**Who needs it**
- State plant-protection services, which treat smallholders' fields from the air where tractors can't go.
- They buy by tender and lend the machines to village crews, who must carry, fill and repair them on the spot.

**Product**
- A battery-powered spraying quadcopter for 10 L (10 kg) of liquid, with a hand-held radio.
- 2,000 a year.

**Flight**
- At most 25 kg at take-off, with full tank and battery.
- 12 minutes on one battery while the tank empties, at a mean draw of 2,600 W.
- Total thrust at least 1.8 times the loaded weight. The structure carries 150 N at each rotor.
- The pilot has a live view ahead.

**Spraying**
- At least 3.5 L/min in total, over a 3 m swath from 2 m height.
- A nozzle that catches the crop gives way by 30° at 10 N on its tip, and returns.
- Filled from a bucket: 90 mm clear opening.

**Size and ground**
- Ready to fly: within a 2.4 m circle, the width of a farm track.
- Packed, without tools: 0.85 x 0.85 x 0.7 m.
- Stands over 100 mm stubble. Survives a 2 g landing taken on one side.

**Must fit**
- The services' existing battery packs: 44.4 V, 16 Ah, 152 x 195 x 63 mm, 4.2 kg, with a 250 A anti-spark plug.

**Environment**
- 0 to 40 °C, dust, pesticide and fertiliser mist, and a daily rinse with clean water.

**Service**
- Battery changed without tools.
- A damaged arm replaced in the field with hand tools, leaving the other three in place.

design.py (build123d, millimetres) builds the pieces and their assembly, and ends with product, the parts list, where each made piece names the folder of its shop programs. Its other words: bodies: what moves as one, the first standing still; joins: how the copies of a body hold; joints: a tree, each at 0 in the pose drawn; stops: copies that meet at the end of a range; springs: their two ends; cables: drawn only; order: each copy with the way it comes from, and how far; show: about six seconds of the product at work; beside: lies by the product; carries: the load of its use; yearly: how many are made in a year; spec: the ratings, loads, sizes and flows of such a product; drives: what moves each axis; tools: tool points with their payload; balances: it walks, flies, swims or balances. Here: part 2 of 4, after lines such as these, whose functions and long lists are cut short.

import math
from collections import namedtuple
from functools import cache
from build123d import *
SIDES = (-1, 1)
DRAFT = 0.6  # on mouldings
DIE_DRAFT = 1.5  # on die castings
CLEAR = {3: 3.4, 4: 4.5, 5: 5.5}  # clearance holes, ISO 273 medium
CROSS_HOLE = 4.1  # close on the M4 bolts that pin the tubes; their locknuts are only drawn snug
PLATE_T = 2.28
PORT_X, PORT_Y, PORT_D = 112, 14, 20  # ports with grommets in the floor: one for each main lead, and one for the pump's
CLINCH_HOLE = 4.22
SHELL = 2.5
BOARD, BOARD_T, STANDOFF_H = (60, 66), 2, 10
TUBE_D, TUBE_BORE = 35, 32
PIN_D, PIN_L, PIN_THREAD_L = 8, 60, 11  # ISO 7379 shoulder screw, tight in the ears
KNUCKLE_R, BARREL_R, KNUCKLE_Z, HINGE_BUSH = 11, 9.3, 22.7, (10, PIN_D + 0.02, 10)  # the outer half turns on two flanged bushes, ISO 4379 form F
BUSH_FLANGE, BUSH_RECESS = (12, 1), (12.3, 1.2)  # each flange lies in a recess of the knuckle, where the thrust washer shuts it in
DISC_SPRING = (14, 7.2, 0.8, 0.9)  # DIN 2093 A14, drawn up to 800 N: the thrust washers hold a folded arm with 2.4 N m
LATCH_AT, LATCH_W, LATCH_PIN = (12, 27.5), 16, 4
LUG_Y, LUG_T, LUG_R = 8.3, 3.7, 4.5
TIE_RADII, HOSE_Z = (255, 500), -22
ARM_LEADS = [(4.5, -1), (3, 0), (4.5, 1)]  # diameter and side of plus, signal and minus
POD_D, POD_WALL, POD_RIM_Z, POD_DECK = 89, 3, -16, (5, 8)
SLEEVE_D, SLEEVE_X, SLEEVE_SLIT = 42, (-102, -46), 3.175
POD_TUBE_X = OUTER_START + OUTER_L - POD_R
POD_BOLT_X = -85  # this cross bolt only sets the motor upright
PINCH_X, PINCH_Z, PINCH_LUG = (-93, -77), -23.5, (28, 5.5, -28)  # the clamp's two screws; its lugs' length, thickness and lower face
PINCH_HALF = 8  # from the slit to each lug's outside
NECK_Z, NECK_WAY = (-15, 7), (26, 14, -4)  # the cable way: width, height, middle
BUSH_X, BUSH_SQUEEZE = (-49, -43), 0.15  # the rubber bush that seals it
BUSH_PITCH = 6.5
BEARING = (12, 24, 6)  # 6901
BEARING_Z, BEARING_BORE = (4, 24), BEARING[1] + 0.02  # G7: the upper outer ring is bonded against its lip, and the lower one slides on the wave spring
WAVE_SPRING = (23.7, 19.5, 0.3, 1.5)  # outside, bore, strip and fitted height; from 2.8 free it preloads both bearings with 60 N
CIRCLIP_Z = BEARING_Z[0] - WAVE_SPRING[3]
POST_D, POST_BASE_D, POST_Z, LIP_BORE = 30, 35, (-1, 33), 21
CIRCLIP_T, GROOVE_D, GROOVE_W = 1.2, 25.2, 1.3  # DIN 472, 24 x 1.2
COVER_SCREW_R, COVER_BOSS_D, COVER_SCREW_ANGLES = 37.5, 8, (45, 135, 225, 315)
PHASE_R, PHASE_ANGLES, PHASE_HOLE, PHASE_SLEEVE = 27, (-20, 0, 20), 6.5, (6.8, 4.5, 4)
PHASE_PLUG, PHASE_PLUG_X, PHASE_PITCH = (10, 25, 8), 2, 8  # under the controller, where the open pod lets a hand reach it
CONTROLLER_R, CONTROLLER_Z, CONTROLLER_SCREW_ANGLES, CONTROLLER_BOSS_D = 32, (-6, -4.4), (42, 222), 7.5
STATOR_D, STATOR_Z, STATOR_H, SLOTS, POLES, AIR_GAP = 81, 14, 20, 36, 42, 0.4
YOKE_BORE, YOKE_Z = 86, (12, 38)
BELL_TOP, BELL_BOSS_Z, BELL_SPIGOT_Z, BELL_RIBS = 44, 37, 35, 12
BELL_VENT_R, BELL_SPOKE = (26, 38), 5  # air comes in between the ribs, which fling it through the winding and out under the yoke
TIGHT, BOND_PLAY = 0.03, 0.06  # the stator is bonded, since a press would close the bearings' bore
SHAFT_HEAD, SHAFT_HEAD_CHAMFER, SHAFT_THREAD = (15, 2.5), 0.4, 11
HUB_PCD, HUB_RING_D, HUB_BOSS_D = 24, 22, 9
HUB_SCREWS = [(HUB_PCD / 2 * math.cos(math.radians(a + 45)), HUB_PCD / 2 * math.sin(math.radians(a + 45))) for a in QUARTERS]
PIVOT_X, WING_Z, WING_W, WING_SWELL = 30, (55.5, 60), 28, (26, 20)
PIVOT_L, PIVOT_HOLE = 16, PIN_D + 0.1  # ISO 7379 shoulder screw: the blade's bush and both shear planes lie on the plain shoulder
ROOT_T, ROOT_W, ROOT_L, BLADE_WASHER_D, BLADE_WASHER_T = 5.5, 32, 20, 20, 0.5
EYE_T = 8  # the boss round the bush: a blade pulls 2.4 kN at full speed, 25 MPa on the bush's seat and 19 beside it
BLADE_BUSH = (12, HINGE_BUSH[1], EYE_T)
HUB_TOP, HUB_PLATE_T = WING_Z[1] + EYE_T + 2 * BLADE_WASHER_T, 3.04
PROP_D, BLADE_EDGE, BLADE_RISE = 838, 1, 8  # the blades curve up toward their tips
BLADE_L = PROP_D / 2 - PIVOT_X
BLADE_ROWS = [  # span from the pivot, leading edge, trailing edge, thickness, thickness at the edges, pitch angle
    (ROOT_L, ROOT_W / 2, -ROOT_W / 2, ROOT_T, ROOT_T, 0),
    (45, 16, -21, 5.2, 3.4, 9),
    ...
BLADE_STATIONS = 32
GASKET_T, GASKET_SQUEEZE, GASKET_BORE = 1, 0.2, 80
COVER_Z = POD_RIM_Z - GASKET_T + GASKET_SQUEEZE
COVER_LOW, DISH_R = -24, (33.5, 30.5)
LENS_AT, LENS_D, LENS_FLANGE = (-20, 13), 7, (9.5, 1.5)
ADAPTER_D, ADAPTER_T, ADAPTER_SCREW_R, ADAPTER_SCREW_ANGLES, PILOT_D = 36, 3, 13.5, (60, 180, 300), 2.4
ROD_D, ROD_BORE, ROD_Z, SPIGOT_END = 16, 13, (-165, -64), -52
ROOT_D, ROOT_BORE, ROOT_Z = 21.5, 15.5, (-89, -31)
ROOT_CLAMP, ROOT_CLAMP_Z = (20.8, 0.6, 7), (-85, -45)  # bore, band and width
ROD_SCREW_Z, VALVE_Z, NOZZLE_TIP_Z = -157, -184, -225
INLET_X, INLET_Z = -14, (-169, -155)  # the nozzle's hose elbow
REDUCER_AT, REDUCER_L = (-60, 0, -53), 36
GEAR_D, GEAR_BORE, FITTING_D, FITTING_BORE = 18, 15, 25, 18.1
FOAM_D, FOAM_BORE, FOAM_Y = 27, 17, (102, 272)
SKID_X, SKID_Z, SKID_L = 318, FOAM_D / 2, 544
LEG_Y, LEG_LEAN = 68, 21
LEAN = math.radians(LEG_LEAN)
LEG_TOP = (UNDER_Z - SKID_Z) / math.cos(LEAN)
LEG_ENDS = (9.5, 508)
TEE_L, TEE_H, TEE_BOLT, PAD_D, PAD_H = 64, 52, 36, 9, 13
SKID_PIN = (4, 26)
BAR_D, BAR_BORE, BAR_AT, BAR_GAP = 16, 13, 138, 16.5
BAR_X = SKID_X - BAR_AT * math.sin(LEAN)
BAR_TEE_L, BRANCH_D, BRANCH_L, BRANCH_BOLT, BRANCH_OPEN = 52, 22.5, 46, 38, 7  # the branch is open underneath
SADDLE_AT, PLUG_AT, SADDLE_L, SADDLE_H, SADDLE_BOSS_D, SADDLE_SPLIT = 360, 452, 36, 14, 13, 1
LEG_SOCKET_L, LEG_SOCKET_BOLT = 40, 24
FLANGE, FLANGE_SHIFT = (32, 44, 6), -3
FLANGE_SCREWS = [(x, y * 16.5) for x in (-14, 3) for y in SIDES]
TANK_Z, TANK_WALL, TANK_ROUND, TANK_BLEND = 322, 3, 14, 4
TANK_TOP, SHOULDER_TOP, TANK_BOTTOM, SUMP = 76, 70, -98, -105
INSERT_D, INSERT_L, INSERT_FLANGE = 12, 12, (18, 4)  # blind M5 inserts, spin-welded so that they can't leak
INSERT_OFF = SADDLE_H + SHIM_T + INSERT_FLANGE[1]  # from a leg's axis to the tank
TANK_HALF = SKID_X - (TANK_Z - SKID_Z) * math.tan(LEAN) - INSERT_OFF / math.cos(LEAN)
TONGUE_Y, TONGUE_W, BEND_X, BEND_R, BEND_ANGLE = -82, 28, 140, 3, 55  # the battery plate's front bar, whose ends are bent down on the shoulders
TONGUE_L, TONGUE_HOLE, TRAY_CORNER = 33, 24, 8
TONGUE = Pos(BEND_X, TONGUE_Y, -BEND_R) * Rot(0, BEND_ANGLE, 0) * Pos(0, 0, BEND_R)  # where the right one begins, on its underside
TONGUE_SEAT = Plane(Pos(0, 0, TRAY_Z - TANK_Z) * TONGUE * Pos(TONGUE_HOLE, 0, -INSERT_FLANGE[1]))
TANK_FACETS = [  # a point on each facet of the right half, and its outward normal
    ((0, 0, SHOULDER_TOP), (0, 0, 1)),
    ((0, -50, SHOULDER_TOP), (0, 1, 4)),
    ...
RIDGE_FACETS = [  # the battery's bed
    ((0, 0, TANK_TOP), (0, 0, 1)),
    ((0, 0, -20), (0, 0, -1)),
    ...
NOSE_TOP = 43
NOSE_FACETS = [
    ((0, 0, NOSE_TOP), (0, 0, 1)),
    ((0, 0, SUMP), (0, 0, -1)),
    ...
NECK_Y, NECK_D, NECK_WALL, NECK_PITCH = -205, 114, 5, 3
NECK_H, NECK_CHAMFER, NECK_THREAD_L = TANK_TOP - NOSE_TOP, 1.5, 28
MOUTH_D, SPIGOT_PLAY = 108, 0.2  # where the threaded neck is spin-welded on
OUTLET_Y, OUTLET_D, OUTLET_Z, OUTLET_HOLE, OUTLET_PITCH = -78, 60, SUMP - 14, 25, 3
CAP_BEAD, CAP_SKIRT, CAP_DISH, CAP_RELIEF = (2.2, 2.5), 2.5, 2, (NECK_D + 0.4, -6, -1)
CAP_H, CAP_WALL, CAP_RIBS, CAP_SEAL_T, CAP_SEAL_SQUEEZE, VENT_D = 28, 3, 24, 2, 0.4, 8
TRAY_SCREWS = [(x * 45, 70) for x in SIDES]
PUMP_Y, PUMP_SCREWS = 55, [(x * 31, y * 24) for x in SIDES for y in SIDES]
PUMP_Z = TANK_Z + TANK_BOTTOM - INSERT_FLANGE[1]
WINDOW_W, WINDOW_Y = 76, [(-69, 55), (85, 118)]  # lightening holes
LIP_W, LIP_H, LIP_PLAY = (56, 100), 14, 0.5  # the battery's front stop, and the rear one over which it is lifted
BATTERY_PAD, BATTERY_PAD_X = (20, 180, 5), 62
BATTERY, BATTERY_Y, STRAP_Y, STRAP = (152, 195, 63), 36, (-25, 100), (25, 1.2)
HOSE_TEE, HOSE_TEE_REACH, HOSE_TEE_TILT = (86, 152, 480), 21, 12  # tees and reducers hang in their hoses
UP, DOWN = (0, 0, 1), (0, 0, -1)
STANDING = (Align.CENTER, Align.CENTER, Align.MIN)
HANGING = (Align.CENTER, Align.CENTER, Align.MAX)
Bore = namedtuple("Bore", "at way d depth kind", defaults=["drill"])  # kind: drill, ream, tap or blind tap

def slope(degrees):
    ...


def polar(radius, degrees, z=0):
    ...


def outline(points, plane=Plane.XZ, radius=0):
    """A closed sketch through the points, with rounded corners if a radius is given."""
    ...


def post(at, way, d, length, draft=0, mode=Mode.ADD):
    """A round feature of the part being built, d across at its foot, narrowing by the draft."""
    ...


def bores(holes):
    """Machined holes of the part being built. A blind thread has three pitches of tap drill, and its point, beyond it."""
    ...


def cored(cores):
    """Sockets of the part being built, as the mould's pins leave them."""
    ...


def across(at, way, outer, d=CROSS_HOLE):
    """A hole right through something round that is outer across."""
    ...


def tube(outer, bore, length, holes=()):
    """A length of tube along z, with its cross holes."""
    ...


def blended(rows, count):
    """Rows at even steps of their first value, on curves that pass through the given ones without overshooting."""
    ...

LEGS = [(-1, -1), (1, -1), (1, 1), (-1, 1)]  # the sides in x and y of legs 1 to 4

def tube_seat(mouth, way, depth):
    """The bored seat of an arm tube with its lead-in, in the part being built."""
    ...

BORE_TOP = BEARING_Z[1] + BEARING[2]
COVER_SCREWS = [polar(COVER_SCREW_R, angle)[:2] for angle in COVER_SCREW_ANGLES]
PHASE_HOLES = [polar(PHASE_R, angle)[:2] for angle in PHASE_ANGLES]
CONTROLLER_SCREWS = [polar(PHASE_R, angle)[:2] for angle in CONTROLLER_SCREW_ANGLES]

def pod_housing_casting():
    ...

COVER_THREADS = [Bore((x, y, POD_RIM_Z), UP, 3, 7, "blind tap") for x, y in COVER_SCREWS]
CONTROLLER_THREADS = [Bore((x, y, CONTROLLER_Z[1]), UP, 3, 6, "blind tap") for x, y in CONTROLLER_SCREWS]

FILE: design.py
POD_CROSS_HOLES = [
    across((POD_BOLT_X, 0, 0), (0, 1, 0), SLEEVE_D),
    *(Bore((x, PINCH_HALF + 0.2, PINCH_Z), (0, -1, 0), CLEAR[4], PINCH_LUG[1] + 0.4) for x in PINCH_X),
    *(Bore((x, -PINCH_HALF - 0.2, PINCH_Z), (0, 1, 0), 4, PINCH_LUG[1] + 0.4, "tap") for x in PINCH_X),
]
SLIT_END = POD_TUBE_X - 4


def make_pod_housing():
    with BuildPart() as part:
        add(pod_housing_casting())
        post((0, 0, POST_Z[0]), UP, BEARING_BORE, BORE_TOP - POST_Z[0], mode=Mode.SUBTRACT)
        post((0, 0, POST_Z[0]), UP, BEARING[1] + 1, 0.5, 45, Mode.SUBTRACT)
        post((0, 0, CIRCLIP_Z), DOWN, GROOVE_D, GROOVE_W, mode=Mode.SUBTRACT)
        seat = (POST_D - BOND_PLAY) / 2
        revolve(outline([(seat, STATOR_Z), (POST_BASE_D, STATOR_Z), (POST_BASE_D, POST_Z[1]), (seat - 0.5, POST_Z[1]), (seat, POST_Z[1] - 0.5)]), mode=Mode.SUBTRACT)
        tube_seat(SLEEVE_X[0], 1, POD_TUBE_X - SLEEVE_X[0])
        with BuildSketch(Plane.XY.offset(-SLEEVE_D / 2)):
            SlotCenterPoint((SLEEVE_X[0], 0), (SLIT_END, 0), SLEEVE_SLIT)
        extrude(amount=SLEEVE_D / 4, mode=Mode.SUBTRACT)  # the two pinch screws, drawn up to 1 N m, close this slit on the tube
        bores([*COVER_THREADS, *CONTROLLER_THREADS, *POD_CROSS_HOLES, *(Bore((x, y, POD_DECK[0]), UP, PHASE_HOLE, POD_WALL) for x, y in PHASE_HOLES)])
    return part.part


def make_cable_bush():
    """Along z, with y up: a plug for the cable way that grips the three leads."""
    width, height, _ = NECK_WAY
    inset = (BUSH_X[0] - POD_TUBE_X) * slope(DIE_DRAFT) - BUSH_SQUEEZE
    with BuildPart() as part:
        with BuildSketch():
            RectangleRounded(width - 2 * inset, height - 2 * inset, 6 - inset)
        extrude(amount=BUSH_X[1] - BUSH_X[0], taper=DIE_DRAFT)
        bores([Bore((side * BUSH_PITCH, 0, 0), UP, d, BUSH_X[1] - BUSH_X[0]) for d, side in ARM_LEADS])
    return part.part


def make_phase_sleeve():
    """Seals a phase lead's way through the deck."""
    return tube(*PHASE_SLEEVE)


SPACER = (15, BEARING[0] + 0.1, BEARING_Z[1] - BEARING_Z[0] - BEARING[2])


def make_bearing_spacer():
    """Between the inner rings, so that the end screw's force passes by the balls."""
    return tube(*SPACER)


JOURNAL_D, SHAFT_SEAT_D = BEARING[0] - 0.01, BEARING[0] + TIGHT  # g6: the rings slide on, and are clamped
SHAFT_END = BEARING_Z[0] + 0.5  # short of the lower ring's face, so that the washer always bears on the ring
SHAFT_END_HOLE = Bore((0, 0, SHAFT_END), UP, 5, SHAFT_THREAD, "blind tap")
SHAFT_OUTLINE = [  # radius and z, from the tapped end to the head
    (JOURNAL_D / 2 - 0.5, SHAFT_END), (JOURNAL_D / 2, SHAFT_END + 0.5), (JOURNAL_D / 2, BORE_TOP + 0.5), (SHAFT_SEAT_D / 2, BORE_TOP + 1),
    (SHAFT_SEAT_D / 2, BELL_TOP), (SHAFT_HEAD[0] / 2 - 0.02, BELL_TOP), (SHAFT_HEAD[0] / 2 - 0.02, BELL_TOP + SHAFT_HEAD[1]),
]


def make_rotor_shaft():
    """Its head carries the thrust and centres the propeller hub."""
    with BuildPart() as part:
        revolve(outline([(0, SHAFT_END), *SHAFT_OUTLINE, (0, BELL_TOP + SHAFT_HEAD[1])]))
        chamfer(part.edges().sort_by(Axis.Z)[-1], SHAFT_HEAD_CHAMFER)
        bores([SHAFT_END_HOLE])
    return part.part


BELL_STOCK = 0.4
BELL_THREADS = [Bore((x, y, BELL_TOP), DOWN, 4, BELL_TOP - BELL_BOSS_Z, "tap") for x, y in HUB_SCREWS]
SPIGOT_D = YOKE_BORE + 2 * TIGHT
BELL_PARTING = BELL_TOP - 2.5  # where the die's halves meet in the vents


def bell_cap_casting():
    rim, spigot, seat, web = POD_D / 2, SPIGOT_D / 2 + BELL_STOCK, YOKE_Z[1], BELL_TOP - 4
    hub, boss, top = BEARING[0] / 2 + 1.7, HUB_PCD / 2 + 4.5, BELL_TOP + BELL_STOCK
    with BuildPart() as part:
        revolve(outline([
            (0, BORE_TOP - BELL_STOCK), (hub, BORE_TOP - BELL_STOCK), (hub + 1, BELL_BOSS_Z), (boss, BELL_BOSS_Z), (boss + 1.5, web + 0.5), (spigot - 4, web - 0.5),
            (spigot - 3, BELL_SPIGOT_Z), (spigot - 0.2, BELL_SPIGOT_Z), (spigot, seat - BELL_STOCK), (rim, seat - BELL_STOCK), (rim - 0.1, seat + 3.5),
            (rim - 1.5, BELL_TOP - 1.5), (boss + 2, BELL_TOP - 0.5), (boss + 1, top), (0, top),
        ]))
        with BuildSketch(Plane.XY.offset(web + 1)):
            with PolarLocations((boss + spigot - 2) / 2, BELL_RIBS):
                Rectangle(spigot - 2 - boss, 2)
        extrude(amount=2.5, dir=DOWN, taper=5)  # ribs that stiffen the web and work as a fan
        inner, outer = ((r, r * slope(180 / BELL_RIBS) - BELL_SPOKE / 2) for r in BELL_VENT_R)
        vent = outline([(inner[0], -inner[1]), (outer[0], -outer[1]), outer, inner], Plane.XY, 2)
        with BuildSketch(Plane.XY.offset(BELL_PARTING)):
            with PolarLocations(0, BELL_RIBS, 180 / BELL_RIBS):
                add(vent)
        extrude(amount=2.5, both=True, taper=-3, mode=Mode.SUBTRACT)
        post((0, 0, top), DOWN, BEARING[0] - 0.8, top - BORE_TOP + BELL_STOCK, 2, Mode.SUBTRACT)
    return part.part


def make_bell_cap():
    rim, spigot, seat = POD_D / 2 + 1, SPIGOT_D / 2, YOKE_Z[1]
    with BuildPart() as part:
        add(bell_cap_casting())
        split(bisect_by=Plane.XY.offset(BELL_TOP), keep=Keep.BOTTOM)
        split(bisect_by=Plane.XY.offset(BORE_TOP), keep=Keep.TOP)
        revolve(outline([(spigot - 0.5, BELL_SPIGOT_Z), (rim, BELL_SPIGOT_Z), (rim, seat), (spigot, seat), (spigot, BELL_SPIGOT_Z + 0.5)]), mode=Mode.SUBTRACT)
        post((0, 0, BORE_TOP), UP, BEARING[0], BELL_TOP - BORE_TOP, mode=Mode.SUBTRACT)
        post((0, 0, BELL_TOP), DOWN, BEARING[0] + 1.2, 0.6, 45, Mode.SUBTRACT)
        bores(BELL_THREADS)
    return part.part


def make_bell_yoke():
    """The steel ring that closes the magnets' flux."""
    return tube(POD_D, YOKE_BORE, YOKE_Z[1] - YOKE_Z[0])


def hub_plan(z=0):
    with BuildSketch(Plane.XY.offset(z)) as sketch:
        SlotCenterToCenter(2 * PIVOT_X, WING_W)
        SlotOverall(2 * WING_SWELL[1] + 4, 2 * WING_SWELL[1])
        fillet(sketch.vertices().filter_by(lambda v: 10 < abs(v.X) < WING_SWELL[0] and abs(v.Y) < WING_W / 2 + 1), 8)
    return sketch.sketch


def hub_casting():
    low, high = WING_Z
    with BuildPart() as part:
        extrude(hub_plan(high), high - low, dir=DOWN, taper=DIE_DRAFT)
        for way, length in ((UP, HUB_TOP - high), (DOWN, high - BELL_TOP)):
            post((0, 0, high), way, HUB_RING_D, length, DIE_DRAFT)
            for x, y in HUB_SCREWS:
                post((x, y, high), way, HUB_BOSS_D, length, DIE_DRAFT)
        for x, y in HUB_SCREWS:
            post((x, y, HUB_TOP), DOWN, CLEAR[4] - 0.5, HUB_TOP - low - 1.5, DIE_DRAFT, Mode.SUBTRACT)  # cores the bosses where the wings meet them
        post((0, 0, HUB_TOP), DOWN, SHAFT_HEAD[0] - 0.6, HUB_TOP - BELL_TOP, DIE_DRAFT, Mode.SUBTRACT)
    return part.part


HUB_HOLES = [
    Bore((0, 0, HUB_TOP), DOWN, SHAFT_HEAD[0], HUB_TOP - BELL_TOP, "ream"),
    *(Bore((x, y, HUB_TOP), DOWN, CLEAR[4], HUB_TOP - BELL_TOP) for x, y in HUB_SCREWS),
    *(Bore((side * PIVOT_X, 0, WING_Z[1]), DOWN, PIVOT_HOLE, WING_Z[1] - WING_Z[0]) for side in SIDES),
]


def make_hub():
    with BuildPart() as part:
        add(hub_casting())
        bores(HUB_HOLES)
    return part.part


def make_hub_plate():
    with BuildPart() as part:
        with BuildSketch():
            add(hub_plan())
            with Locations(*HUB_SCREWS):
                Circle(CLEAR[4] / 2, mode=Mode.SUBTRACT)
            with GridLocations(2 * PIVOT_X, 0, 2, 1):
                Circle(PIVOT_HOLE / 2, mode=Mode.SUBTRACT)
        extrude(amount=HUB_PLATE_T)
    return part.part


def chord_height(span, y, pitch):
    return y * slope(pitch) + BLADE_RISE * ((span - ROOT_L) / (BLADE_L - ROOT_L)) ** 2


def blade_section(span, lead, trail, thick, edge, pitch):
    """A flat-bottomed aerofoil with blunt edges, thickest a third of the chord behind its leading edge."""
    shape = [(0, 0), (0.08, 0.5), (0.2, 0.88), (0.35, 1), (0.55, 0.86), (0.78, 0.48), (1, 0)]
    chord = [(lead + (trail - lead) * along, camber) for along, camber in shape]
    back = [(y, chord_height(span, y, pitch) + edge / 2 + camber * (thick - edge)) for y, camber in chord]
    with BuildSketch(Plane.YZ.offset(span)) as sketch:
        with BuildLine():
            add(Edge.make_spline([Vector(*point) for point in back], parameters=[along for along, _ in shape]))
            Polyline(back[-1], *((y, chord_height(span, y, pitch) - edge / 2) for y in (trail, lead)), back[0])
        make_face()
    return sketch.sketch


@cache
def blade_moulding(hand):
    """Along x from its pivot; the leading edge of hand 1 is toward +y."""
    with BuildPart() as part:
        loft([blade_section(*row) for row in blended(BLADE_ROWS, BLADE_STATIONS)])
        with BuildSketch():
            Circle(ROOT_W / 2)
            Rectangle(ROOT_L, ROOT_W, align=(Align.MIN, Align.CENTER))
        extrude(amount=ROOT_T / 2, both=True)
        Cylinder(BLADE_WASHER_D / 2, EYE_T)
        for way in (UP, DOWN):
            post((0, 0, 0), way, BLADE_BUSH[0] - 0.5, EYE_T / 2, -DRAFT, Mode.SUBTRACT)
        if hand < 0:
            mirror(about=Plane.XZ, mode=Mode.REPLACE)
    return part.part


BLADE_HOLES = [Bore((0, 0, EYE_T / 2), DOWN, BLADE_BUSH[0] - TIGHT, EYE_T, "ream")]


def make_blade(hand):
    with BuildPart() as part:
        add(blade_moulding(hand))
        bores(BLADE_HOLES)
    return part.part


def make_pod_gasket():
    with BuildPart() as part:
        with BuildSketch():
            Circle(POD_D / 2 - 0.5)
            Circle(GASKET_BORE / 2, mode=Mode.SUBTRACT)
            with Locations(*COVER_SCREWS):
                Circle(COVER_BOSS_D / 2 + 1.2)
            fillet(vertices().filter_by(lambda v: abs(math.hypot(v.X, v.Y) - GASKET_BORE / 2) < 0.01 and abs(v.X * v.Y) > 1), 2)
            with Locations(*COVER_SCREWS):
                Circle(CLEAR[3] / 2, mode=Mode.SUBTRACT)
        extrude(amount=GASKET_T)
    return part.part


ADAPTER_SCREWS = [polar(ADAPTER_SCREW_R, angle)[:2] for angle in ADAPTER_SCREW_ANGLES]


def cover_room():
    with BuildPart() as part:
        revolve(outline([(0, COVER_LOW + SHELL), (DISH_R[1] - 1.2, COVER_LOW + SHELL), (DISH_R[0] - 1.2, COVER_Z), (0, COVER_Z)]))
    return part.part


def make_pod_cover():
    rim = POD_D / 2 - 0.5
    with BuildPart() as part:
        revolve(outline([(0, COVER_LOW), (DISH_R[1], COVER_LOW), (DISH_R[0], COVER_Z - SHELL), (rim - 1.2, COVER_Z - SHELL), (rim, COVER_Z - 1), (rim, COVER_Z), (0, COVER_Z)]))
        add(cover_room(), mode=Mode.SUBTRACT)
        for x, y in ADAPTER_SCREWS:
            post((x, y, COVER_LOW + SHELL), UP, 6.5, 7, 2 * DRAFT)
            post((x, y, COVER_LOW), UP, PILOT_D, 7.5, mode=Mode.SUBTRACT)
        bores([*(Bore((x, y, COVER_Z), DOWN, CLEAR[3], SHELL) for x, y in COVER_SCREWS), Bore((*LENS_AT, COVER_LOW), UP, LENS_D, SHELL)])
    return part.part


def make_pod_lens():
    """A cup that is bonded into the cover from below; z from the cover's face."""
    flange, thick = LENS_FLANGE
    shank = LENS_D / 2 - 0.05
    with BuildPart() as part:
        revolve(outline([(0, -thick), (flange / 2 - 0.8, -thick), (flange / 2, -0.7), (flange / 2, 0), (shank, 0), (shank, SHELL), (shank - 1.2, SHELL), (shank - 1.4, 0), (0, 0)]))
    return part.part


# ================================================================ drop rods
def make_rod_adapter():
    flange, shoulder, spigot = COVER_LOW - ADAPTER_T, ROOT_Z[1], ROD_D / 2
    with BuildPart() as part:
        revolve(outline([
            (spigot - 1.5, COVER_LOW), (ADAPTER_D / 2, COVER_LOW), (ADAPTER_D / 2 - 0.1, flange), (spigot + 2.2, flange), (spigot + 2, shoulder), (spigot + 0.15, shoulder),
            (spigot - 0.1, SPIGOT_END + 1.5), (spigot - 1, SPIGOT_END), (0, SPIGOT_END), (0, SPIGOT_END + SHELL), (spigot - 2.4, SPIGOT_END + SHELL),
        ]))
        bores([Bore((x, y, COVER_LOW), DOWN, CLEAR[3], ADAPTER_T) for x, y in ADAPTER_SCREWS])
    return part.part


def make_rod_root():
    """A silicone sleeve that lets the rod bend aside when it strikes the crop."""
    return tube(ROOT_D, ROOT_BORE, ROOT_Z[1] - ROOT_Z[0])


ROD_HOLES = [Bore((0, -ROD_D / 2, ROD_SCREW_Z - ROD_Z[0]), (0, 1, 0), 3.1, 3)]


def make_drop_rod():
    return tube(ROD_D, ROD_BORE, ROD_Z[1] - ROD_Z[0], ROD_HOLES)


# ================================================================ landing gear: z runs up the leg, x outward
PLUMB = (math.sin(LEAN), 0, math.cos(LEAN))  # straight up, and level outward, as a leg sees them
LEVEL = (math.cos(LEAN), 0, -math.sin(LEAN))
FLANGE_FACE = Plane(origin=(0, 0, 0), x_dir=LEVEL, z_dir=PLUMB)
CORE_D = FITTING_BORE - 0.4  # cored holes keep stock for drill and reamer


def leg_holes(*more):
    places = [(TEE_BOLT, (0, 1, 0), CROSS_HOLE), (SADDLE_AT, (1, 0, 0), 5.2), (LEG_TOP - LEG_SOCKET_BOLT, (0, 1, 0), CROSS_HOLE), *more]
    return [across((0, 0, at - LEG_ENDS[0]), way, GEAR_D, d) for at, way, d in places]


FRONT_LEG_HOLES = leg_holes((BAR_AT, (0, 1, 0), CROSS_HOLE))
REAR_LEG_HOLES = leg_holes((PLUG_AT, (1, 0, 0), 5.2))
LEG_L = LEG_ENDS[1] - LEG_ENDS[0]
SKID_HOLES = [across((0, 0, SKID_L / 2 + side * LEG_Y), (1, 0, 0), GEAR_D, SKID_PIN[0]) for side in SIDES]
BAR_L = 2 * (BAR_X - BAR_GAP)
BAR_HOLES = [across((0, 0, BAR_L / 2 + side * (BAR_X - BRANCH_BOLT)), (1, 0, 0), BAR_D) for side in SIDES]


def make_front_leg():
    return tube(GEAR_D, GEAR_BORE, LEG_L, FRONT_LEG_HOLES)


def make_rear_leg():
    return tube(GEAR_D, GEAR_BORE, LEG_L, REAR_LEG_HOLES)


def make_skid():
    return tube(GEAR_D, GEAR_BORE, SKID_L, SKID_HOLES)


def make_crossbar():
    return tube(BAR_D, BAR_BORE, BAR_L, BAR_HOLES)


def make_foot_sleeve():
    return tube(FOAM_D, FOAM_BORE, FOAM_Y[1] - FOAM_Y[0])


def leg_socket_casting():
    length, width, thick = FLANGE
    with BuildPart() as part:
        with BuildSketch(Plane.XY.offset(length / 2)):
            with Locations((FLANGE_SHIFT, 0)):
                RectangleRounded(length + 2, width + 1.5, 5)
        extrude(amount=length + thick, dir=DOWN, taper=DIE_DRAFT)
        split(bisect_by=FLANGE_FACE.offset(-thick), keep=Keep.TOP)
        post((0, 0, thick), DOWN, FITTING_D + 1, LEG_SOCKET_L + thick, 1)
        split(bisect_by=FLANGE_FACE, keep=Keep.BOTTOM)
        post((0, 0, thick), DOWN, CORE_D, LEG_SOCKET_L + thick, 1, Mode.SUBTRACT)
    return part.part


LEG_SOCKET_HOLES = [
    Bore((0, 0, -LEG_SOCKET_L), UP, FITTING_BORE, LEG_SOCKET_L + 5, "ream"),
    across((0, 0, -LEG_SOCKET_BOLT), (0, 1, 0), FITTING_D + 1),
    *(Bore(tuple(FLANGE_FACE.from_local_coords(at)), tuple(-Vector(PLUMB)), 4, FLANGE[2], "tap") for at in FLANGE_SCREWS),
]


def make_leg_socket():
    with BuildPart() as part:
        add(leg_socket_casting())
        bores(LEG_SOCKET_HOLES)
    return part.part


def bolt_pads(at, way):
    """Flat seats at both ends of a cross bolt or pin, in the part being built."""
    for side in SIDES:
        post(at, Vector(way) * side, PAD_D + 1, PAD_H, 2)


SKID_TEE_CORES = [*(Bore((0, side * TEE_L / 2, 0), (0, -side, 0), CORE_D, TEE_L / 2) for side in SIDES), Bore((0, 0, TEE_H), DOWN, CORE_D, TEE_H)]


def skid_tee_moulding():
    with BuildPart() as part:
        Cylinder(FITTING_D / 2, TEE_L, rotation=(90, 0, 0))
        post((0, 0, 0), UP, FITTING_D - 0.4, TEE_H)
        bolt_pads((0, 0, TEE_BOLT), (0, 1, 0))
        bolt_pads((0, 0, 0), (1, 0, 0))
        cored(SKID_TEE_CORES)
    return part.part


SKID_TEE_HOLES = [
    Bore((0, 0, TEE_H), DOWN, FITTING_BORE, TEE_H, "ream"),
    Bore((0, -TEE_L / 2, 0), (0, 1, 0), FITTING_BORE, TEE_L, "ream"),
    across((0, 0, TEE_BOLT), (0, 1, 0), 2 * PAD_H),
    across((0, 0, 0), (1, 0, 0), 2 * PAD_H, SKID_PIN[0]),
]


def make_skid_tee():
    with BuildPart() as part:
        add(skid_tee_moulding())
        bores(SKID_TEE_HOLES)
    return part.part


INWARD = -Vector(LEVEL)
CROSSBAR_TEE_CORES = [Bore((0, 0, side * BAR_TEE_L / 2), (0, 0, -side), CORE_D, BAR_TEE_L / 2) for side in SIDES]


def branch_trough(skirts=True):
    """The room for the crossbar, which comes in from below; with skirts, also what is left off under the branch's cheeks."""
    half, deep = BAR_D / 2 + 0.05, 3 * BAR_TEE_L
    with BuildPart() as part:
        with BuildSketch(Plane(origin=(0, 0, 0), x_dir=-Vector(PLUMB), z_dir=INWARD).offset(-BAR_TEE_L)):
            Circle(half)
            Polygon((0, -half), (deep, -half - deep * slope(1)), (deep, half + deep * slope(1)), (0, half), align=None)
            if skirts:
                with Locations((BRANCH_OPEN, 0)):
                    Rectangle(BRANCH_D / 2, BRANCH_D, align=(Align.MIN, Align.CENTER))
        extrude(amount=2 * BAR_TEE_L + BRANCH_L)
        split(bisect_by=Plane(origin=(1.2 - FITTING_D / 2, 0, 0), z_dir=(-1, 0, -slope(1))))
    return part.part


def crossbar_tee_moulding():
    with BuildPart() as part:
        Cylinder(FITTING_D / 2, BAR_TEE_L)
        post((0, 0, 0), INWARD, BRANCH_D, BRANCH_L)
        bolt_pads((0, 0, 0), (0, 1, 0))
        post(INWARD * BRANCH_BOLT, PLUMB, PAD_D + 1, PAD_H, 2)
        add(branch_trough(), mode=Mode.SUBTRACT)
        cored(CROSSBAR_TEE_CORES)
    return part.part


CROSSBAR_TEE_HOLES = [
    Bore((0, 0, BAR_TEE_L / 2), DOWN, FITTING_BORE, BAR_TEE_L, "ream"),
    across((0, 0, 0), (0, 1, 0), 2 * PAD_H),
    Bore(INWARD * BRANCH_BOLT + Vector(PLUMB) * PAD_H, -Vector(PLUMB), CROSS_HOLE, PAD_H - BAR_D / 2 + 1),
]


def make_crossbar_tee():
    with BuildPart() as part:
        add(crossbar_tee_moulding())
        bores(CROSSBAR_TEE_HOLES)
    return part.part


def make_saddle():
    """Half of a split clamp on a leg, which runs along x; two carry the tank, the main plug or the flowmeter."""
    with BuildPart() as part:
        Cylinder(FITTING_D / 2, SADDLE_L, rotation=(0, 90, 0))
        with BuildSketch(Plane.XY.offset(SADDLE_SPLIT / 2)):
            Rectangle(SADDLE_L, 2 * FITTING_D)
        extrude(amount=SADDLE_H, taper=3, mode=Mode.INTERSECT)
        post((0, 0, SADDLE_SPLIT), UP, SADDLE_BOSS_D + 1, SADDLE_H - SADDLE_SPLIT, 2)
        Cylinder(GEAR_D / 2, 2 * SADDLE_L, rotation=(0, 90, 0), mode=Mode.SUBTRACT)
        post((0, 0, SADDLE_H), DOWN, CLEAR[5], SADDLE_H, -DRAFT, Mode.SUBTRACT)
    return part.part


# ================================================================ tank
def faceted(facets, wall):
    """The rounded solid within the facets and their mirror images, or the room inside its wall."""
    with BuildPart() as part:
        Box(3 * TANK_HALF, 4 * TANK_HALF, 2 * TANK_HALF)
        for (x, y, z), (u, v, w) in facets:
            for side in SIDES[:2 if u else 1]:
                split(bisect_by=Plane(origin=(side * x, y, z), z_dir=(side * u, v, w)).offset(-TANK_ROUND), keep=Keep.BOTTOM)
        offset(amount=TANK_ROUND - wall, kind=Kind.ARC)
    return part.part


@cache
def tank_body(wall=0):
    """The tank as one solid, or the room inside it: the body, the nose with the sump, and the ridge."""
    with BuildPart() as part:
        add(faceted(TANK_FACETS, wall))
        for facets in (NOSE_FACETS, RIDGE_FACETS):
            add(faceted(facets, wall))
            fillet(part.edges(Select.NEW), TANK_BLEND + wall)
    return part.part


def leg_place(side_x, side_y):
    """A leg's own frame, on its skid's axis."""
    return Pos(0, side_y * LEG_Y, 0) * Rot(0, 0, 90 - 90 * side_x) * Pos(SKID_X, 0, SKID_Z) * Rot(0, -LEG_LEAN, 0)


TRAY_SEATS = [
    *(tuple(Vector(side * v.X, v.Y, v.Z) for v in (TONGUE_SEAT.origin, -TONGUE_SEAT.z_dir)) for side in SIDES),
    *((Vector(x, y, TANK_TOP), Vector(DOWN)) for x, y in TRAY_SCREWS),
]
INSERT_SEATS = [  # where each insert's flange meets the tank, and the way into it
    *((((leg_place(*leg) * Pos(-INSERT_OFF, 0, SADDLE_AT)).position - Vector(0, 0, TANK_Z)), Vector(-leg[0] * math.cos(LEAN), 0, -math.sin(LEAN))) for leg in LEGS),
    *TRAY_SEATS,
    *((Vector(x, PUMP_Y + y, PUMP_Z + INSERT_FLANGE[1] - TANK_Z), Vector(UP)) for x, y in PUMP_SCREWS),
]
TANK_HOLES = [
    *(Bore(tuple(at), tuple(way), INSERT_D + SPIGOT_PLAY, 2 * TANK_WALL) for at, way in INSERT_SEATS),
    Bore((0, OUTLET_Y, SUMP), UP, OUTLET_HOLE, 2 * TANK_WALL),
]


def make_tank():
    with BuildPart() as part:
        add(tank_body())
        add(tank_body(TANK_WALL), mode=Mode.SUBTRACT)
        bores([*TANK_HOLES, Bore((0, NECK_Y, NOSE_TOP), DOWN, MOUTH_D, TANK_WALL)])
    return part.part


def make_filler_neck():
    """z = 0 on the tank. Its spigot centres it in the tank's mouth."""
    outer, inner, spigot = NECK_D / 2, NECK_D / 2 - NECK_WALL, (MOUTH_D - SPIGOT_PLAY) / 2
    with BuildPart() as part:
        revolve(outline([(outer, 0), (outer, NECK_H - NECK_CHAMFER), (outer - NECK_CHAMFER, NECK_H), (inner, NECK_H), (inner, -TANK_WALL), (spigot, -TANK_WALL), (spigot, 0)]))
    return part.part


CAP_LOW = CAP_WALL - CAP_H
CAP_MINOR = NECK_D - 1.08 * NECK_PITCH

def filler_cap_moulding():
    """z = 0 on the face that presses the seal. The skirt keeps stock for its thread."""
    rim, bore, (out, high) = NECK_D / 2 + CAP_SKIRT, CAP_MINOR / 2 - 0.1, CAP_BEAD
    with BuildPart() as part:
        with BuildSketch(Plane.XZ):
            bead = [(rim + out, CAP_LOW), (rim + out - 0.05, CAP_LOW + high), (rim + 0.3, CAP_LOW + high)]
            Polygon((0, CAP_LOW), *bead, (rim, CAP_WALL), (rim - 16, CAP_WALL), (rim - 19, CAP_DISH), (0, CAP_DISH), align=None)
            fillet(vertices().group_by(Axis.Y)[-1], CAP_WALL)
        revolve()
        for k in range(CAP_RIBS):
            post(polar(rim, (k + 0.5) * 360 / CAP_RIBS, CAP_LOW), UP, 3, CAP_H - 6, 1)
        post((0, 0, CAP_LOW), UP, 2 * bore, -CAP_LOW, DRAFT, Mode.SUBTRACT)
        post((0, 0, 0), UP, VENT_D, CAP_DISH, mode=Mode.SUBTRACT)
    return part.part


def make_filler_cap():
    """Its thread is cut after moulding, up to a relief"""
    relief, low, high = CAP_RELIEF
    with BuildPart() as part:
        add(filler_cap_moulding())
        revolve(outline([(CAP_MINOR / 2 - 1, high), (relief / 2, high), (relief / 2, low), (NECK_D / 2, low), (NECK_D / 2, CAP_LOW), (CAP_MINOR / 2 - 1, CAP_LOW)]), mode=Mode.SUBTRACT)
    return part.part


CAP_SEAL = (NECK_D - 3.8, NECK_D - 14)  # a little over the cap's recess, which keeps it


def make_cap_seal():
    return tube(*CAP_SEAL, CAP_SEAL_T)


LIP_Y = (BATTERY_Y - BATTERY[1] / 2 - LIP_PLAY - BEND_R - PLATE_T, BATTERY_Y + BATTERY[1] / 2 + LIP_PLAY - BEND_R)  # where the lips' bends begin


def tray_outline(reach, *more_holes):
    """The battery plate as it lies flat, up to its lips' bends, with its front bar reaching so far to each side. The front lip is cut from the first window."""
    rear = LIP_Y[1] - PLATE_T
    with BuildSketch() as sketch:
        with Locations((0, (TONGUE_Y + rear) / 2)):
            Rectangle(BATTERY[0], rear - TONGUE_Y)
        with Locations((0, TONGUE_Y)):
            Rectangle(2 * reach, TONGUE_W)
        fillet(vertices(), TRAY_CORNER)
        for start, end in WINDOW_Y:
            with Locations((0, (start + end) / 2)):
                RectangleRounded(WINDOW_W, end - start, TRAY_CORNER, mode=Mode.SUBTRACT)
        for y, width in zip(LIP_Y, LIP_W):
            with Locations((0, y - PLATE_T)):
                Rectangle(width, 2 * PLATE_T)
        with Locations(*TRAY_SCREWS, *more_holes):
            Circle(CLEAR[5] / 2, mode=Mode.SUBTRACT)
    return sketch.sketch


def lip_outline(width, length, plane):
    """A lip beyond its bend, along the plane's y."""
    with BuildSketch(plane) as sketch:
        Rectangle(width, length, align=(Align.CENTER, Align.MIN))
        fillet(vertices().group_by(Axis.Y)[-1], BEND_R)
    return sketch.sketch


def make_battery_plate():
    outer = BEND_R + PLATE_T
    with BuildPart() as part:
        extrude(tray_outline(BEND_X + TONGUE_L), PLATE_T)
        split(bisect_by=Plane.YZ.offset(BEND_X), keep=Keep.BOTTOM)
        split(bisect_by=Plane.YZ)
        revolve(faces().sort_by(Axis.X)[-1], Axis((BEND_X, 0, -BEND_R), (0, 1, 0)), BEND_ANGLE)
        with BuildSketch(Plane(TONGUE)):
            Rectangle(TONGUE_L, TONGUE_W, align=(Align.MIN, Align.CENTER))
            fillet(vertices().group_by(Axis.X)[-1], TRAY_CORNER)
            with Locations((TONGUE_HOLE, 0)):
                Circle(CLEAR[5] / 2, mode=Mode.SUBTRACT)
        extrude(amount=PLATE_T)
        mirror(about=Plane.YZ)
        for y, width in zip(LIP_Y, LIP_W):
            with BuildSketch(Plane.XZ.offset(-y)):
                Rectangle(width, PLATE_T, align=(Align.CENTER, Align.MIN))
            revolve(axis=Axis((0, y, outer), (1, 0, 0)), revolution_arc=90)
            extrude(lip_outline(width, LIP_H - outer, Plane.XZ.shift_origin((0, 0, outer)).offset(-y - outer)), PLATE_T)
    return part.part


def make_battery_pad():
    """Keeps the battery from sliding, and off the screws' heads."""
    with BuildPart() as part:
        Box(*BATTERY_PAD, align=STANDING)
    return part.part


# ================================================================ bought parts
BUTTON_HEADS = {3: (5.7, 1.65, 2), 4: (7.6, 2.2, 2.5), 5: (9.5, 2.75, 3), 6: (10.5, 3.3, 4)}  # ISO 7380: across, high, key
LOCKNUTS = {4: (7, 3.2, 5), 6: (10, 5.2, 7)}  # ISO 10511: flats, hexagon's height, height


@cache
def button_screw(d, length):
    head, high, key = BUTTON_HEADS[d]
    with BuildPart() as part:
        with BuildSketch(Plane.XZ):
            with BuildLine():
                Polyline((0.21 * head, high), (0, high), (0, -length), (0.38 * d, -length), (d / 2, 0.12 * d - length), (d / 2, 0), (head / 2, 0), (head / 2, 0.15 * high))
                RadiusArc((head / 2, 0.15 * high), (0.21 * head, high), -0.6 * head)
            make_face()
        revolve()
        with BuildSketch(Plane.XY.offset(high)):
            RegularPolygon(key / 2, 6, major_radius=False)
        extrude(amount=-0.6 * high, mode=Mode.SUBTRACT)
    return part.part


@cache
def cap_screw(length):
    """ISO 4762, M4."""
    with BuildPart() as part:
        revolve(outline([(0, -length), (1.55, -length), (2, 0.5 - length), (2, 0), (3.5, 0), (3.5, 3.6), (3.15, 4), (0, 4)]))
        with BuildSketch(Plane.XY.offset(4)):
            RegularPolygon(3 / 2, 6, major_radius=False)
        extrude(amount=-2.2, mode=Mode.SUBTRACT)
    return part.part


@cache
def locknut(d):
    flats, hexagon, high = LOCKNUTS[d]
    with BuildPart() as part:
        with BuildSketch():
            RegularPolygon(flats / 2, 6, major_radius=False)
        extrude(amount=hexagon)
        with Locations((0, 0, hexagon)):
            Cone(0.47 * flats, 0.4 * flats, high - hexagon, align=STANDING)
        Cylinder(d / 2, high, align=STANDING, mode=Mode.SUBTRACT)
    return part.part


def turned(points):
    """A round part from its half section."""
    with BuildPart() as part:
        revolve(outline(points))
    return part.part


@cache
def make_tapping_screw():
    with BuildPart() as part:
        revolve(outline([(0, -9.5), (0.3, -9.5), (1.45, -7.2), (1.45, 0), (2.75, 0), (2.75, 1.4), (1.8, 2.4), (0, 2.4)]))
        with BuildSketch(Plane.XY.offset(2.4)):
            Rectangle(3, 0.7)
            Rectangle(0.7, 3)
        extrude(amount=-1.3, mode=Mode.SUBTRACT)
    return part.part


def make_latch_pin():
    """Its knurled end, which goes in last, bites in one lug."""
    plain, knurl, length = LATCH_PIN / 2 - 0.01, LATCH_PIN / 2 + 0.1, 2 * (LUG_Y + LUG_T)
    return turned([(0, 0), (plain - 0.4, 0), (plain, 0.4), (plain, length - LUG_T), (knurl, length - LUG_T + 0.5), (knurl, length), (0, length)])


@cache
def shoulder_screw(length):
    """ISO 7379, 8 mm with an M6 thread."""
    shank, end = PIN_D / 2 - 0.01, -length - PIN_THREAD_L
    with BuildPart() as part:
        revolve(outline([(0, end), (2.4, end), (3, end + 0.6), (3, -length), (shank - 0.3, -length), (shank, 0.3 - length), (shank, 0), (6.5, 0), (6.5, 5), (6, 5.5), (0, 5.5)]))
        with BuildSketch(Plane.XY.offset(5.5)):
            RegularPolygon(4 / 2, 6, major_radius=False)
        extrude(amount=-3.3, mode=Mode.SUBTRACT)
    return part.part


def make_hinge_bush():
    """z = 0 under its flange."""
    (outer, bore, length), (flange, thick) = HINGE_BUSH, BUSH_FLANGE
    return turned([(bore / 2, thick - length), (outer / 2, thick - length), (outer / 2, 0), (flange / 2, 0), (flange / 2, thick), (bore / 2, thick)])


def make_disc_spring():
    """At its free height, 0.2 more than it has under the nut; z = 0 on the washer."""
    outer, bore, thick, high = DISC_SPRING
    return turned([(outer / 2, -0.2), (outer / 2, thick - 0.2), (bore / 2, high), (bore / 2, high - thick)])


def make_wave_spring():
    """Three waves; z = 0 on the circlip. Its crests stand 0.2 into the bearing's outer ring."""
    outer, bore, strip, high = WAVE_SPRING
    swing = (high + 0.2 - strip) / 2
    with BuildPart() as part:
        rims = [Edge.make_spline([Vector(polar(d / 2, angle, swing * (1 + math.cos(math.radians(3 * angle))))) for angle in range(0, 360, 15)], periodic=True) for d in (outer, bore)]
        add(Solid.extrude(Face.make_surface_from_curves(*rims), (0, 0, strip)))
    return part.part


def make_skid_pin():
    """ISO 8752, as it springs against its hole; z = 0 in the middle."""
    d, length = SKID_PIN
    with BuildPart() as part:
        with BuildSketch():
            Circle(d / 2 + 0.05)
            Circle(d / 2 - 0.8, mode=Mode.SUBTRACT)
            Rectangle(d, 0.6, align=(Align.MIN, Align.CENTER), mode=Mode.SUBTRACT)
        extrude(amount=length / 2, both=True)
    return part.part


def make_clinch_nut():
    return turned([(1.5, -0.9), (CLINCH_HOLE / 2, -0.9), (CLINCH_HOLE / 2, 0), (3.175, 0), (3.175, 1.5), (1.5, 1.5)])


def make_ear_clamp():
    """A stepless ear clamp, pinched shut."""
    bore, band, width = ROOT_CLAMP
    with BuildPart() as part:
        with BuildSketch():
            Circle(bore / 2 + band)
            with Locations((-bore / 2 - band, 0)):
                RectangleRounded(3.6, 5, 1)
            Circle(bore / 2, mode=Mode.SUBTRACT)
        extrude(amount=width)
    return part.part


def make_standoff():
    with BuildPart() as part:
        with BuildSketch():
            RegularPolygon(5.5 / 2, 6, major_radius=False)
            Circle(3 / 2, mode=Mode.SUBTRACT)
        extrude(amount=STANDOFF_H)
    return part.part


def make_circlip():
    with BuildPart() as part:
        with BuildSketch():
            Circle(GROOVE_D / 2)
            Circle(LIP_BORE / 2, mode=Mode.SUBTRACT)
            with GridLocations(7, 0, 2, 1), Locations((0, 10)):
                Circle(1.9)
                Circle(0.9, mode=Mode.SUBTRACT)
            Rectangle(3, GROOVE_D, align=(Align.CENTER, Align.MIN), mode=Mode.SUBTRACT)
        extrude(amount=CIRCLIP_T)
    return part.part


def stator_slots(z):
    with BuildSketch(Plane.XY.offset(z)) as sketch:
        with PolarLocations(0, SLOTS):
            Polygon((29.5, -1.1), (39, -1.9), (39, 1.9), (29.5, 1.1), align=None)
    return sketch.sketch


def make_stator():
    """The lamination stack on its spoked carrier."""
    with BuildPart() as part:
        with BuildSketch(Plane.XY.offset(STATOR_Z)):
            Circle(STATOR_D / 2)
            Circle(26, mode=Mode.SUBTRACT)
            with PolarLocations(STATOR_D / 2, SLOTS):
                Rectangle(3.2, 1.4, mode=Mode.SUBTRACT)
            with PolarLocations(21.5, 6):
                Rectangle(11, 2)
            Circle(POST_D / 2 + 2)
            Circle(POST_D / 2, mode=Mode.SUBTRACT)
        extrude(amount=STATOR_H)
        extrude(stator_slots(STATOR_Z), STATOR_H, mode=Mode.SUBTRACT)
    return part.part


def make_winding():
    with BuildPart() as part:
        extrude(stator_slots(STATOR_Z), STATOR_H)
        for z, way in ((STATOR_Z, -1), (STATOR_Z + STATOR_H, 1)):
            revolve(outline([(28.5, z), (39.3, z), (38.5, z + way * 2.2), (36, z + way * 3), (31, z + way * 3), (29, z + way * 2)]))
    return part.part


def make_magnet_ring():
    outer = YOKE_BORE / 2 - 0.05
    with BuildPart() as part:
        with BuildSketch(Plane.XY.offset(STATOR_Z)):
            Circle(outer)
            Circle(STATOR_D / 2 + AIR_GAP, mode=Mode.SUBTRACT)
            with PolarLocations(STATOR_D / 2 + AIR_GAP, POLES):
                Rectangle(3.2, 1, mode=Mode.SUBTRACT)
        extrude(amount=STATOR_H)
    return part.part


PHASE_PLUG_Z = CONTROLLER_Z[0] - PHASE_PLUG[2] / 2
PHASE_PINS = [Bore((PHASE_PLUG_X, n * PHASE_PITCH, PHASE_PLUG_Z), (-1, 0, 0), 4.5, 6) for n in (-1, 0, 1)]


def make_motor_controller():
    """The board with its input block, capacitors, status lamp and phase socket, and the two banks of transistors whose thermal pads lie against the deck.
    The phase leads come down through its notch."""
    low, high = CONTROLLER_Z
    with BuildPart() as part:
        post((0, 0, low), UP, 2 * CONTROLLER_R, high - low)
        with Locations((CONTROLLER_R, 0, low)):
            Box(CONTROLLER_R, 26, high - low, align=STANDING, mode=Mode.SUBTRACT)
        for side in SIDES:
            with Locations((0, side * 24, high)):
                Box(32, 8, POD_DECK[0] - high, align=STANDING)
                with GridLocations(10, 0, 3, 1), Locations((0, -side * 8, 0)):
                    Box(6, 5, 1.2, align=STANDING)
            with Locations((0, side * 23, low - 4.9)):
                Cylinder(5, 22, rotation=(0, 90, 0))
        with Locations((4 - CONTROLLER_R, 0, low + 1)):
            Box(8, 24, 11)
        with Locations((*LENS_AT, low)):
            Box(7, 7, 1.5, align=HANGING)
        with Locations((PHASE_PLUG_X - PHASE_PLUG[0] / 2, 0, PHASE_PLUG_Z)):
            Box(*PHASE_PLUG)
        bores([*PHASE_PINS, *(Bore((x, y, low), UP, 3.2, high - low) for x, y in CONTROLLER_SCREWS)])
    return part.part


def make_phase_plug():
    with BuildPart() as part:
        with BuildSketch(Plane.YZ.offset(PHASE_PLUG_X)):
            with Locations((0, PHASE_PLUG_Z)):
                RectangleRounded(PHASE_PLUG[1], PHASE_PLUG[2] - 0.4, 2)
        extrude(amount=PHASE_PLUG[0])
        for pole in PHASE_PINS:
            post(pole.at, pole.way, pole.d + 0.04, pole.depth - 0.5)
    return part.part


HOSE_GRIP = 10  # how deep a hose sits in a push-fit port


def hose_port(mouth, way, hose):
    """A push-fit port of the part being built; way leads into it."""
    post(mouth, way, hose + 5, HOSE_GRIP + 2)
    post(mouth, way, hose, HOSE_GRIP, mode=Mode.SUBTRACT)


def make_nozzle_body():
    """Spigot for the rod, hose elbow toward -x and diaphragm anti-drip valve toward +x."""
    top = ROD_Z[0]
    with BuildPart() as part:
        revolve(outline([(0, top + 14), (ROD_BORE / 2 - 0.05, top + 14), (ROD_BORE / 2 - 0.05, top), (9, top), (9, NOZZLE_TIP_Z + 12), (0, NOZZLE_TIP_Z + 12)]))
        post((0, 0, VALVE_Z), (1, 0, 0), 21, 20)
        post((20, 0, VALVE_Z), (1, 0, 0), 29, 17, 3)
        for k in range(8):
            post((20, 14 * math.cos(k * math.pi / 4), VALVE_Z + 14 * math.sin(k * math.pi / 4)), (1, 0, 0), 3, 13)
        low, high = INLET_Z
        post((0, 0, low), (-1, 0, 0), 7, -INLET_X)
        post((INLET_X, 0, low - 4), UP, 10, high - low + 4)
        post((INLET_X, 0, low - 2), UP, 4, high - low + 2, mode=Mode.SUBTRACT)
        post((INLET_X, 0, high), DOWN, 6, HOSE_GRIP, mode=Mode.SUBTRACT)
        post((INLET_X, 0, low), (1, 0, 0), 3.5, -INLET_X, mode=Mode.SUBTRACT)
        post((0, 0, low + 2), DOWN, 4, low + 2 - VALVE_Z, mode=Mode.SUBTRACT)
        post((0, 0, VALVE_Z), (1, 0, 0), 3.5, 23, mode=Mode.SUBTRACT)
        post((0, 0, NOZZLE_TIP_Z + 12), UP, 11, VALVE_Z - NOZZLE_TIP_Z - 12, mode=Mode.SUBTRACT)
        post((0, -ROD_BORE / 2, ROD_SCREW_Z), (0, 1, 0), PILOT_D, 10, mode=Mode.SUBTRACT)
    return part.part


def make_nozzle_cap():
    low = NOZZLE_TIP_Z + 4
    with BuildPart() as part:
        revolve(outline([(6, low), (10, low), (11.5, low + 4), (11.5, low + 19), (9, low + 19), (9, low + 5), (6, low + 5)]))
        with Locations((0, 0, low + 9)), PolarLocations(12, 2, 45):
            Box(4, 3, 14)
    return part.part


def make_nozzle_tip():
    """The flat-fan tip, with its seal and strainer; the fan spreads along y."""
    low = NOZZLE_TIP_Z
    with BuildPart() as part:
        revolve(outline([(0.5, low), (4.5, low), (5.9, low + 3), (5.9, low + 9), (8.5, low + 9), (8.5, low + 12), (4.5, low + 12), (4.5, low + 32), (3, low + 32), (3, low + 4), (0.5, low + 2)]))
        extrude(outline([(-1.2, low), (1.2, low), (0, low + 1.8)]), 6, both=True, mode=Mode.SUBTRACT)
    return part.part


def make_reducer():
    half = REDUCER_L / 2
    return turned([(4, -half), (6.5, -half), (6.5, -half + 13), (4.5, -half + 15), (4.5, half - 14), (6, half - 12), (6, half), (3, half), (3, half - 12), (2, half - 12), (2, -half + 13), (4, -half + 13)])


def make_hose_tee():
    """Its run lies along x, its branch toward +y."""
    with BuildPart() as part:
        ways = [(1, 0, 0), (-1, 0, 0), (0, 1, 0)]
        Cylinder(5.5, 2 * HOSE_TEE_REACH, rotation=(0, 90, 0))
        post((0, 0, 0), ways[2], 10, HOSE_TEE_REACH)
        for way in ways:
            post(Vector(way) * 8, way, 14, HOSE_TEE_REACH - 8)
        for way in ways:
            post(Vector(way) * 9, way, 8, HOSE_TEE_REACH, mode=Mode.SUBTRACT)
        Cylinder(3, 2 * HOSE_TEE_REACH, rotation=(0, 90, 0), mode=Mode.SUBTRACT)
        post((0, 0, 0), ways[2], 5, HOSE_TEE_REACH, mode=Mode.SUBTRACT)
    return part.part


def make_cable_tie():
    """Round an arm tube, which runs along x, and the hose under it."""
    def loop(grow):
        big, small = TUBE_D / 2 + grow, 4.3 + grow
        sine = (big - small) / -HOSE_Z
        cosine = math.sqrt(1 - sine * sine)
        right = [(big * cosine, -big * sine), (small * cosine, HOSE_Z - small * sine)]
        with BuildSketch(Plane.YZ) as sketch:
            Circle(big)
            with Locations((0, HOSE_Z)):
                Circle(small)
            add(outline(right + [(-x, y) for x, y in reversed(right)], Plane.XY))
        return sketch.sketch

    with BuildPart() as part:
        extrude(loop(1.1), 2.4, both=True)
        with Locations((0, 0, HOSE_Z - 5)):
            Box(7, 6, 5.5, align=HANGING)
        extrude(loop(0), 4, both=True, mode=Mode.SUBTRACT)
    return part.part


def make_skid_plug():
    return turned([(0, 0), (GEAR_BORE / 2 + 0.1, 0), (GEAR_BORE / 2 + 0.1, 12), (FOAM_D / 2 - 1, 12), (FOAM_D / 2 - 1, 13.5), (FOAM_D / 2 - 3, 15), (0, 15)])


def make_grommet():
    groove, bore = PORT_D / 2, PORT_D / 2 - 2
    return turned([(bore, -2.5), (groove - 0.5, -2.5), (groove + 0.8, -0.8), (groove + 0.8, 0), (groove, 0), (groove, PLATE_T), (groove + 2.5, PLATE_T), (groove + 2.5, PLATE_T + 2), (bore, PLATE_T + 2)])


def make_tank_insert():
    """z = 0 under its flange; closed at the inner end, with a stainless thread moulded in."""
    flange, high = INSERT_FLANGE
    return turned([(0, -INSERT_L), (INSERT_D / 2 - 0.5, -INSERT_L), (INSERT_D / 2, 1 - INSERT_L), (INSERT_D / 2, 0), (flange / 2, 0), (flange / 2, high), (2.5, high), (2.5, 2 - INSERT_L), (0, 2 - INSERT_L)])


OUTLET_TAIL, OUTLET_FLANGE = (-30, 0, -15), 2.5  # the elbow's mouth, from the middle of the outlet's face


def make_outlet_spigot():
    """z = 0 on its face."""
    high, outer, pilot = SUMP - OUTLET_Z, OUTLET_D / 2, (OUTLET_HOLE - SPIGOT_PLAY) / 2
    return turned([(10.5, 0), (outer - 1.5, 0), (outer, 1.5), (outer, high), (pilot, high), (pilot, high + TANK_WALL), (10.5, high + TANK_WALL)])


def make_outlet_cap():
    """z = 0 on the outlet's face. A union ring: it clamps the elbow's flange, whichever way that points."""
    bore, low = OUTLET_D / 2, -OUTLET_FLANGE
    return turned([(bore - 7, low - 3), (bore + 2, low - 3), (bore + 4, low - 1), (bore + 4, 12), (bore, 12), (bore, low), (bore - 7, low)])


def make_outlet_elbow():
    """z = 0 on the outlet's face, against which its flange seals; the strainer stands up into the sump."""
    flange, (reach, _, drop) = OUTLET_D / 2 - 2, OUTLET_TAIL
    with BuildPart() as part:
        revolve(outline([(0, drop - 7), (9, drop - 7), (11, drop - 5), (11, -OUTLET_FLANGE), (flange, -OUTLET_FLANGE), (flange, 0), (10, 0), (10, 34), (0, 34)]))
        post((0, 0, drop), (-1, 0, 0), 11, -reach - HOSE_GRIP - 1)
        hose_port(OUTLET_TAIL, (1, 0, 0), 12)
        post((0, 0, drop - 5), UP, 17, 38 - drop, mode=Mode.SUBTRACT)
        post(OUTLET_TAIL, (1, 0, 0), 7.5, -reach, mode=Mode.SUBTRACT)
        with Locations((0, 0, 24)), PolarLocations(9.5, 8):
            Box(3, 4, 15, mode=Mode.SUBTRACT)
    return part.part


def make_vent():
    """Lets air in as the tank empties; its barb snaps behind the cap's wall."""
    neck = VENT_D / 2 + 0.1
    return turned([(1, -CAP_DISH - 4), (neck - 0.6, -CAP_DISH - 4), (neck + 0.6, -CAP_DISH - 0.6), (neck + 0.6, -CAP_DISH), (neck, -CAP_DISH), (neck, 0), (7, 0), (6, 2.5), (1, 2.5)])


PUMP_AXIS_Z, PUMP_ENDS = -27, (-56, 57)
PUMP_INLET, PUMP_OUTLET = ((side * 38, -44, PUMP_AXIS_Z) for side in SIDES)


def make_pump():
    """z = 0 on its foot plate; the head with the diaphragm and valves is toward -y."""
    front, rear = PUMP_ENDS
    with BuildPart() as part:
        with BuildSketch():
            RectangleRounded(76, 62, 6)
            with Locations(*PUMP_SCREWS):
                Circle(CLEAR[5] / 2, mode=Mode.SUBTRACT)
        extrude(amount=-3)
        with BuildSketch(Plane.XZ):
            with Locations((0, PUMP_AXIS_Z)):
                RectangleRounded(50, 49, 9)
        extrude(amount=-front)
        post((0, 0, PUMP_AXIS_Z), (0, 1, 0), 46, rear)
        for mouth, side, hose in ((PUMP_INLET, 1, 12), (PUMP_OUTLET, -1, 8)):
            post(Vector(mouth) + (side * HOSE_GRIP, 0, 0), (side, 0, 0), 11, 5)
            hose_port(mouth, (side, 0, 0), hose)
        post((0, 4, PUMP_AXIS_Z), (0, 1, 0), 38, 36, mode=Mode.SUBTRACT)
        post((0, -22, PUMP_AXIS_Z), (0, 1, 0), 24, 14, mode=Mode.SUBTRACT)
        post((0, -10, PUMP_AXIS_Z), (0, 1, 0), 6.1, rear + 10, mode=Mode.SUBTRACT)
        post((0, front + 5, PUMP_AXIS_Z), (0, 1, 0), 36, 16, mode=Mode.SUBTRACT)
        post(PUMP_INLET, (1, 0, 0), 7.5, 24, mode=Mode.SUBTRACT)
        post(PUMP_OUTLET, (-1, 0, 0), 4.5, 24, mode=Mode.SUBTRACT)
    return part.part


def make_pump_rotor():
    with BuildPart() as part:
        post((0, -21, PUMP_AXIS_Z), (0, 1, 0), 6, 68)
        post((0, 4.2, PUMP_AXIS_Z), (0, 1, 0), 36, 35.6)
        post((1.5, -20, PUMP_AXIS_Z), (0, 1, 0), 18, 10)
    return part.part


METER_X, METER_REACH = -17, 28


def make_flowmeter():
    """x = 0 on its mounting boss; the liquid runs along y."""
    with BuildPart() as part:
        post((0, 0, 0), (-1, 0, 0), SADDLE_BOSS_D, 6)
        post((-4, 0, 0), (-1, 0, 0), 30, 22, 2)
        post((METER_X - 3, -METER_REACH, 0), (0, 1, 0), 11, 2 * METER_REACH)
        for side in SIDES:
            hose_port((METER_X - 3, side * METER_REACH, 0), (0, -side, 0), 8)
        post((METER_X - 3, -METER_REACH, 0), (0, 1, 0), 6, 2 * METER_REACH, mode=Mode.SUBTRACT)
        post((0, 0, 0), (-1, 0, 0), 5, 14, mode=Mode.SUBTRACT)
    return part.part


MAIN_PLUG, MAIN_POLE, MAIN_PIN = (22, 44), 11, 10  # thick and wide; each pole from the middle, and its diameter
MAIN_Y, SHROUD = (14, -6, -28, -50), 2  # the socket's back, the shroud's floor and its mouth, and the plug's back


def main_housing(start, end, inset=0):
    """A length of the main connector's housing."""
    thick, wide = MAIN_PLUG
    with BuildPart() as part:
        with BuildSketch(Plane.XZ.offset(-start)):
            with Locations((-thick / 2, 0)):
                RectangleRounded(thick - 2 * inset, wide - 2 * inset, 6 - inset)
        extrude(amount=start - end)
    return part.part


def make_main_socket():
    """The craft's side, which is dead when unplugged: two pins deep in a shroud. x = 0 on its mounting face; the battery's plug comes from -y."""
    back, floor, mouth, _ = MAIN_Y
    with BuildPart() as part:
        add(main_housing(back, mouth))
        add(main_housing(floor, mouth, SHROUD), mode=Mode.SUBTRACT)
        for side in SIDES:
            post((-MAIN_PLUG[0] / 2, floor, side * MAIN_POLE), (0, -1, 0), MAIN_PIN + 0.04, floor - mouth - 4)
        post((0, 0, 0), (-1, 0, 0), 5, 14, mode=Mode.SUBTRACT)
    return part.part
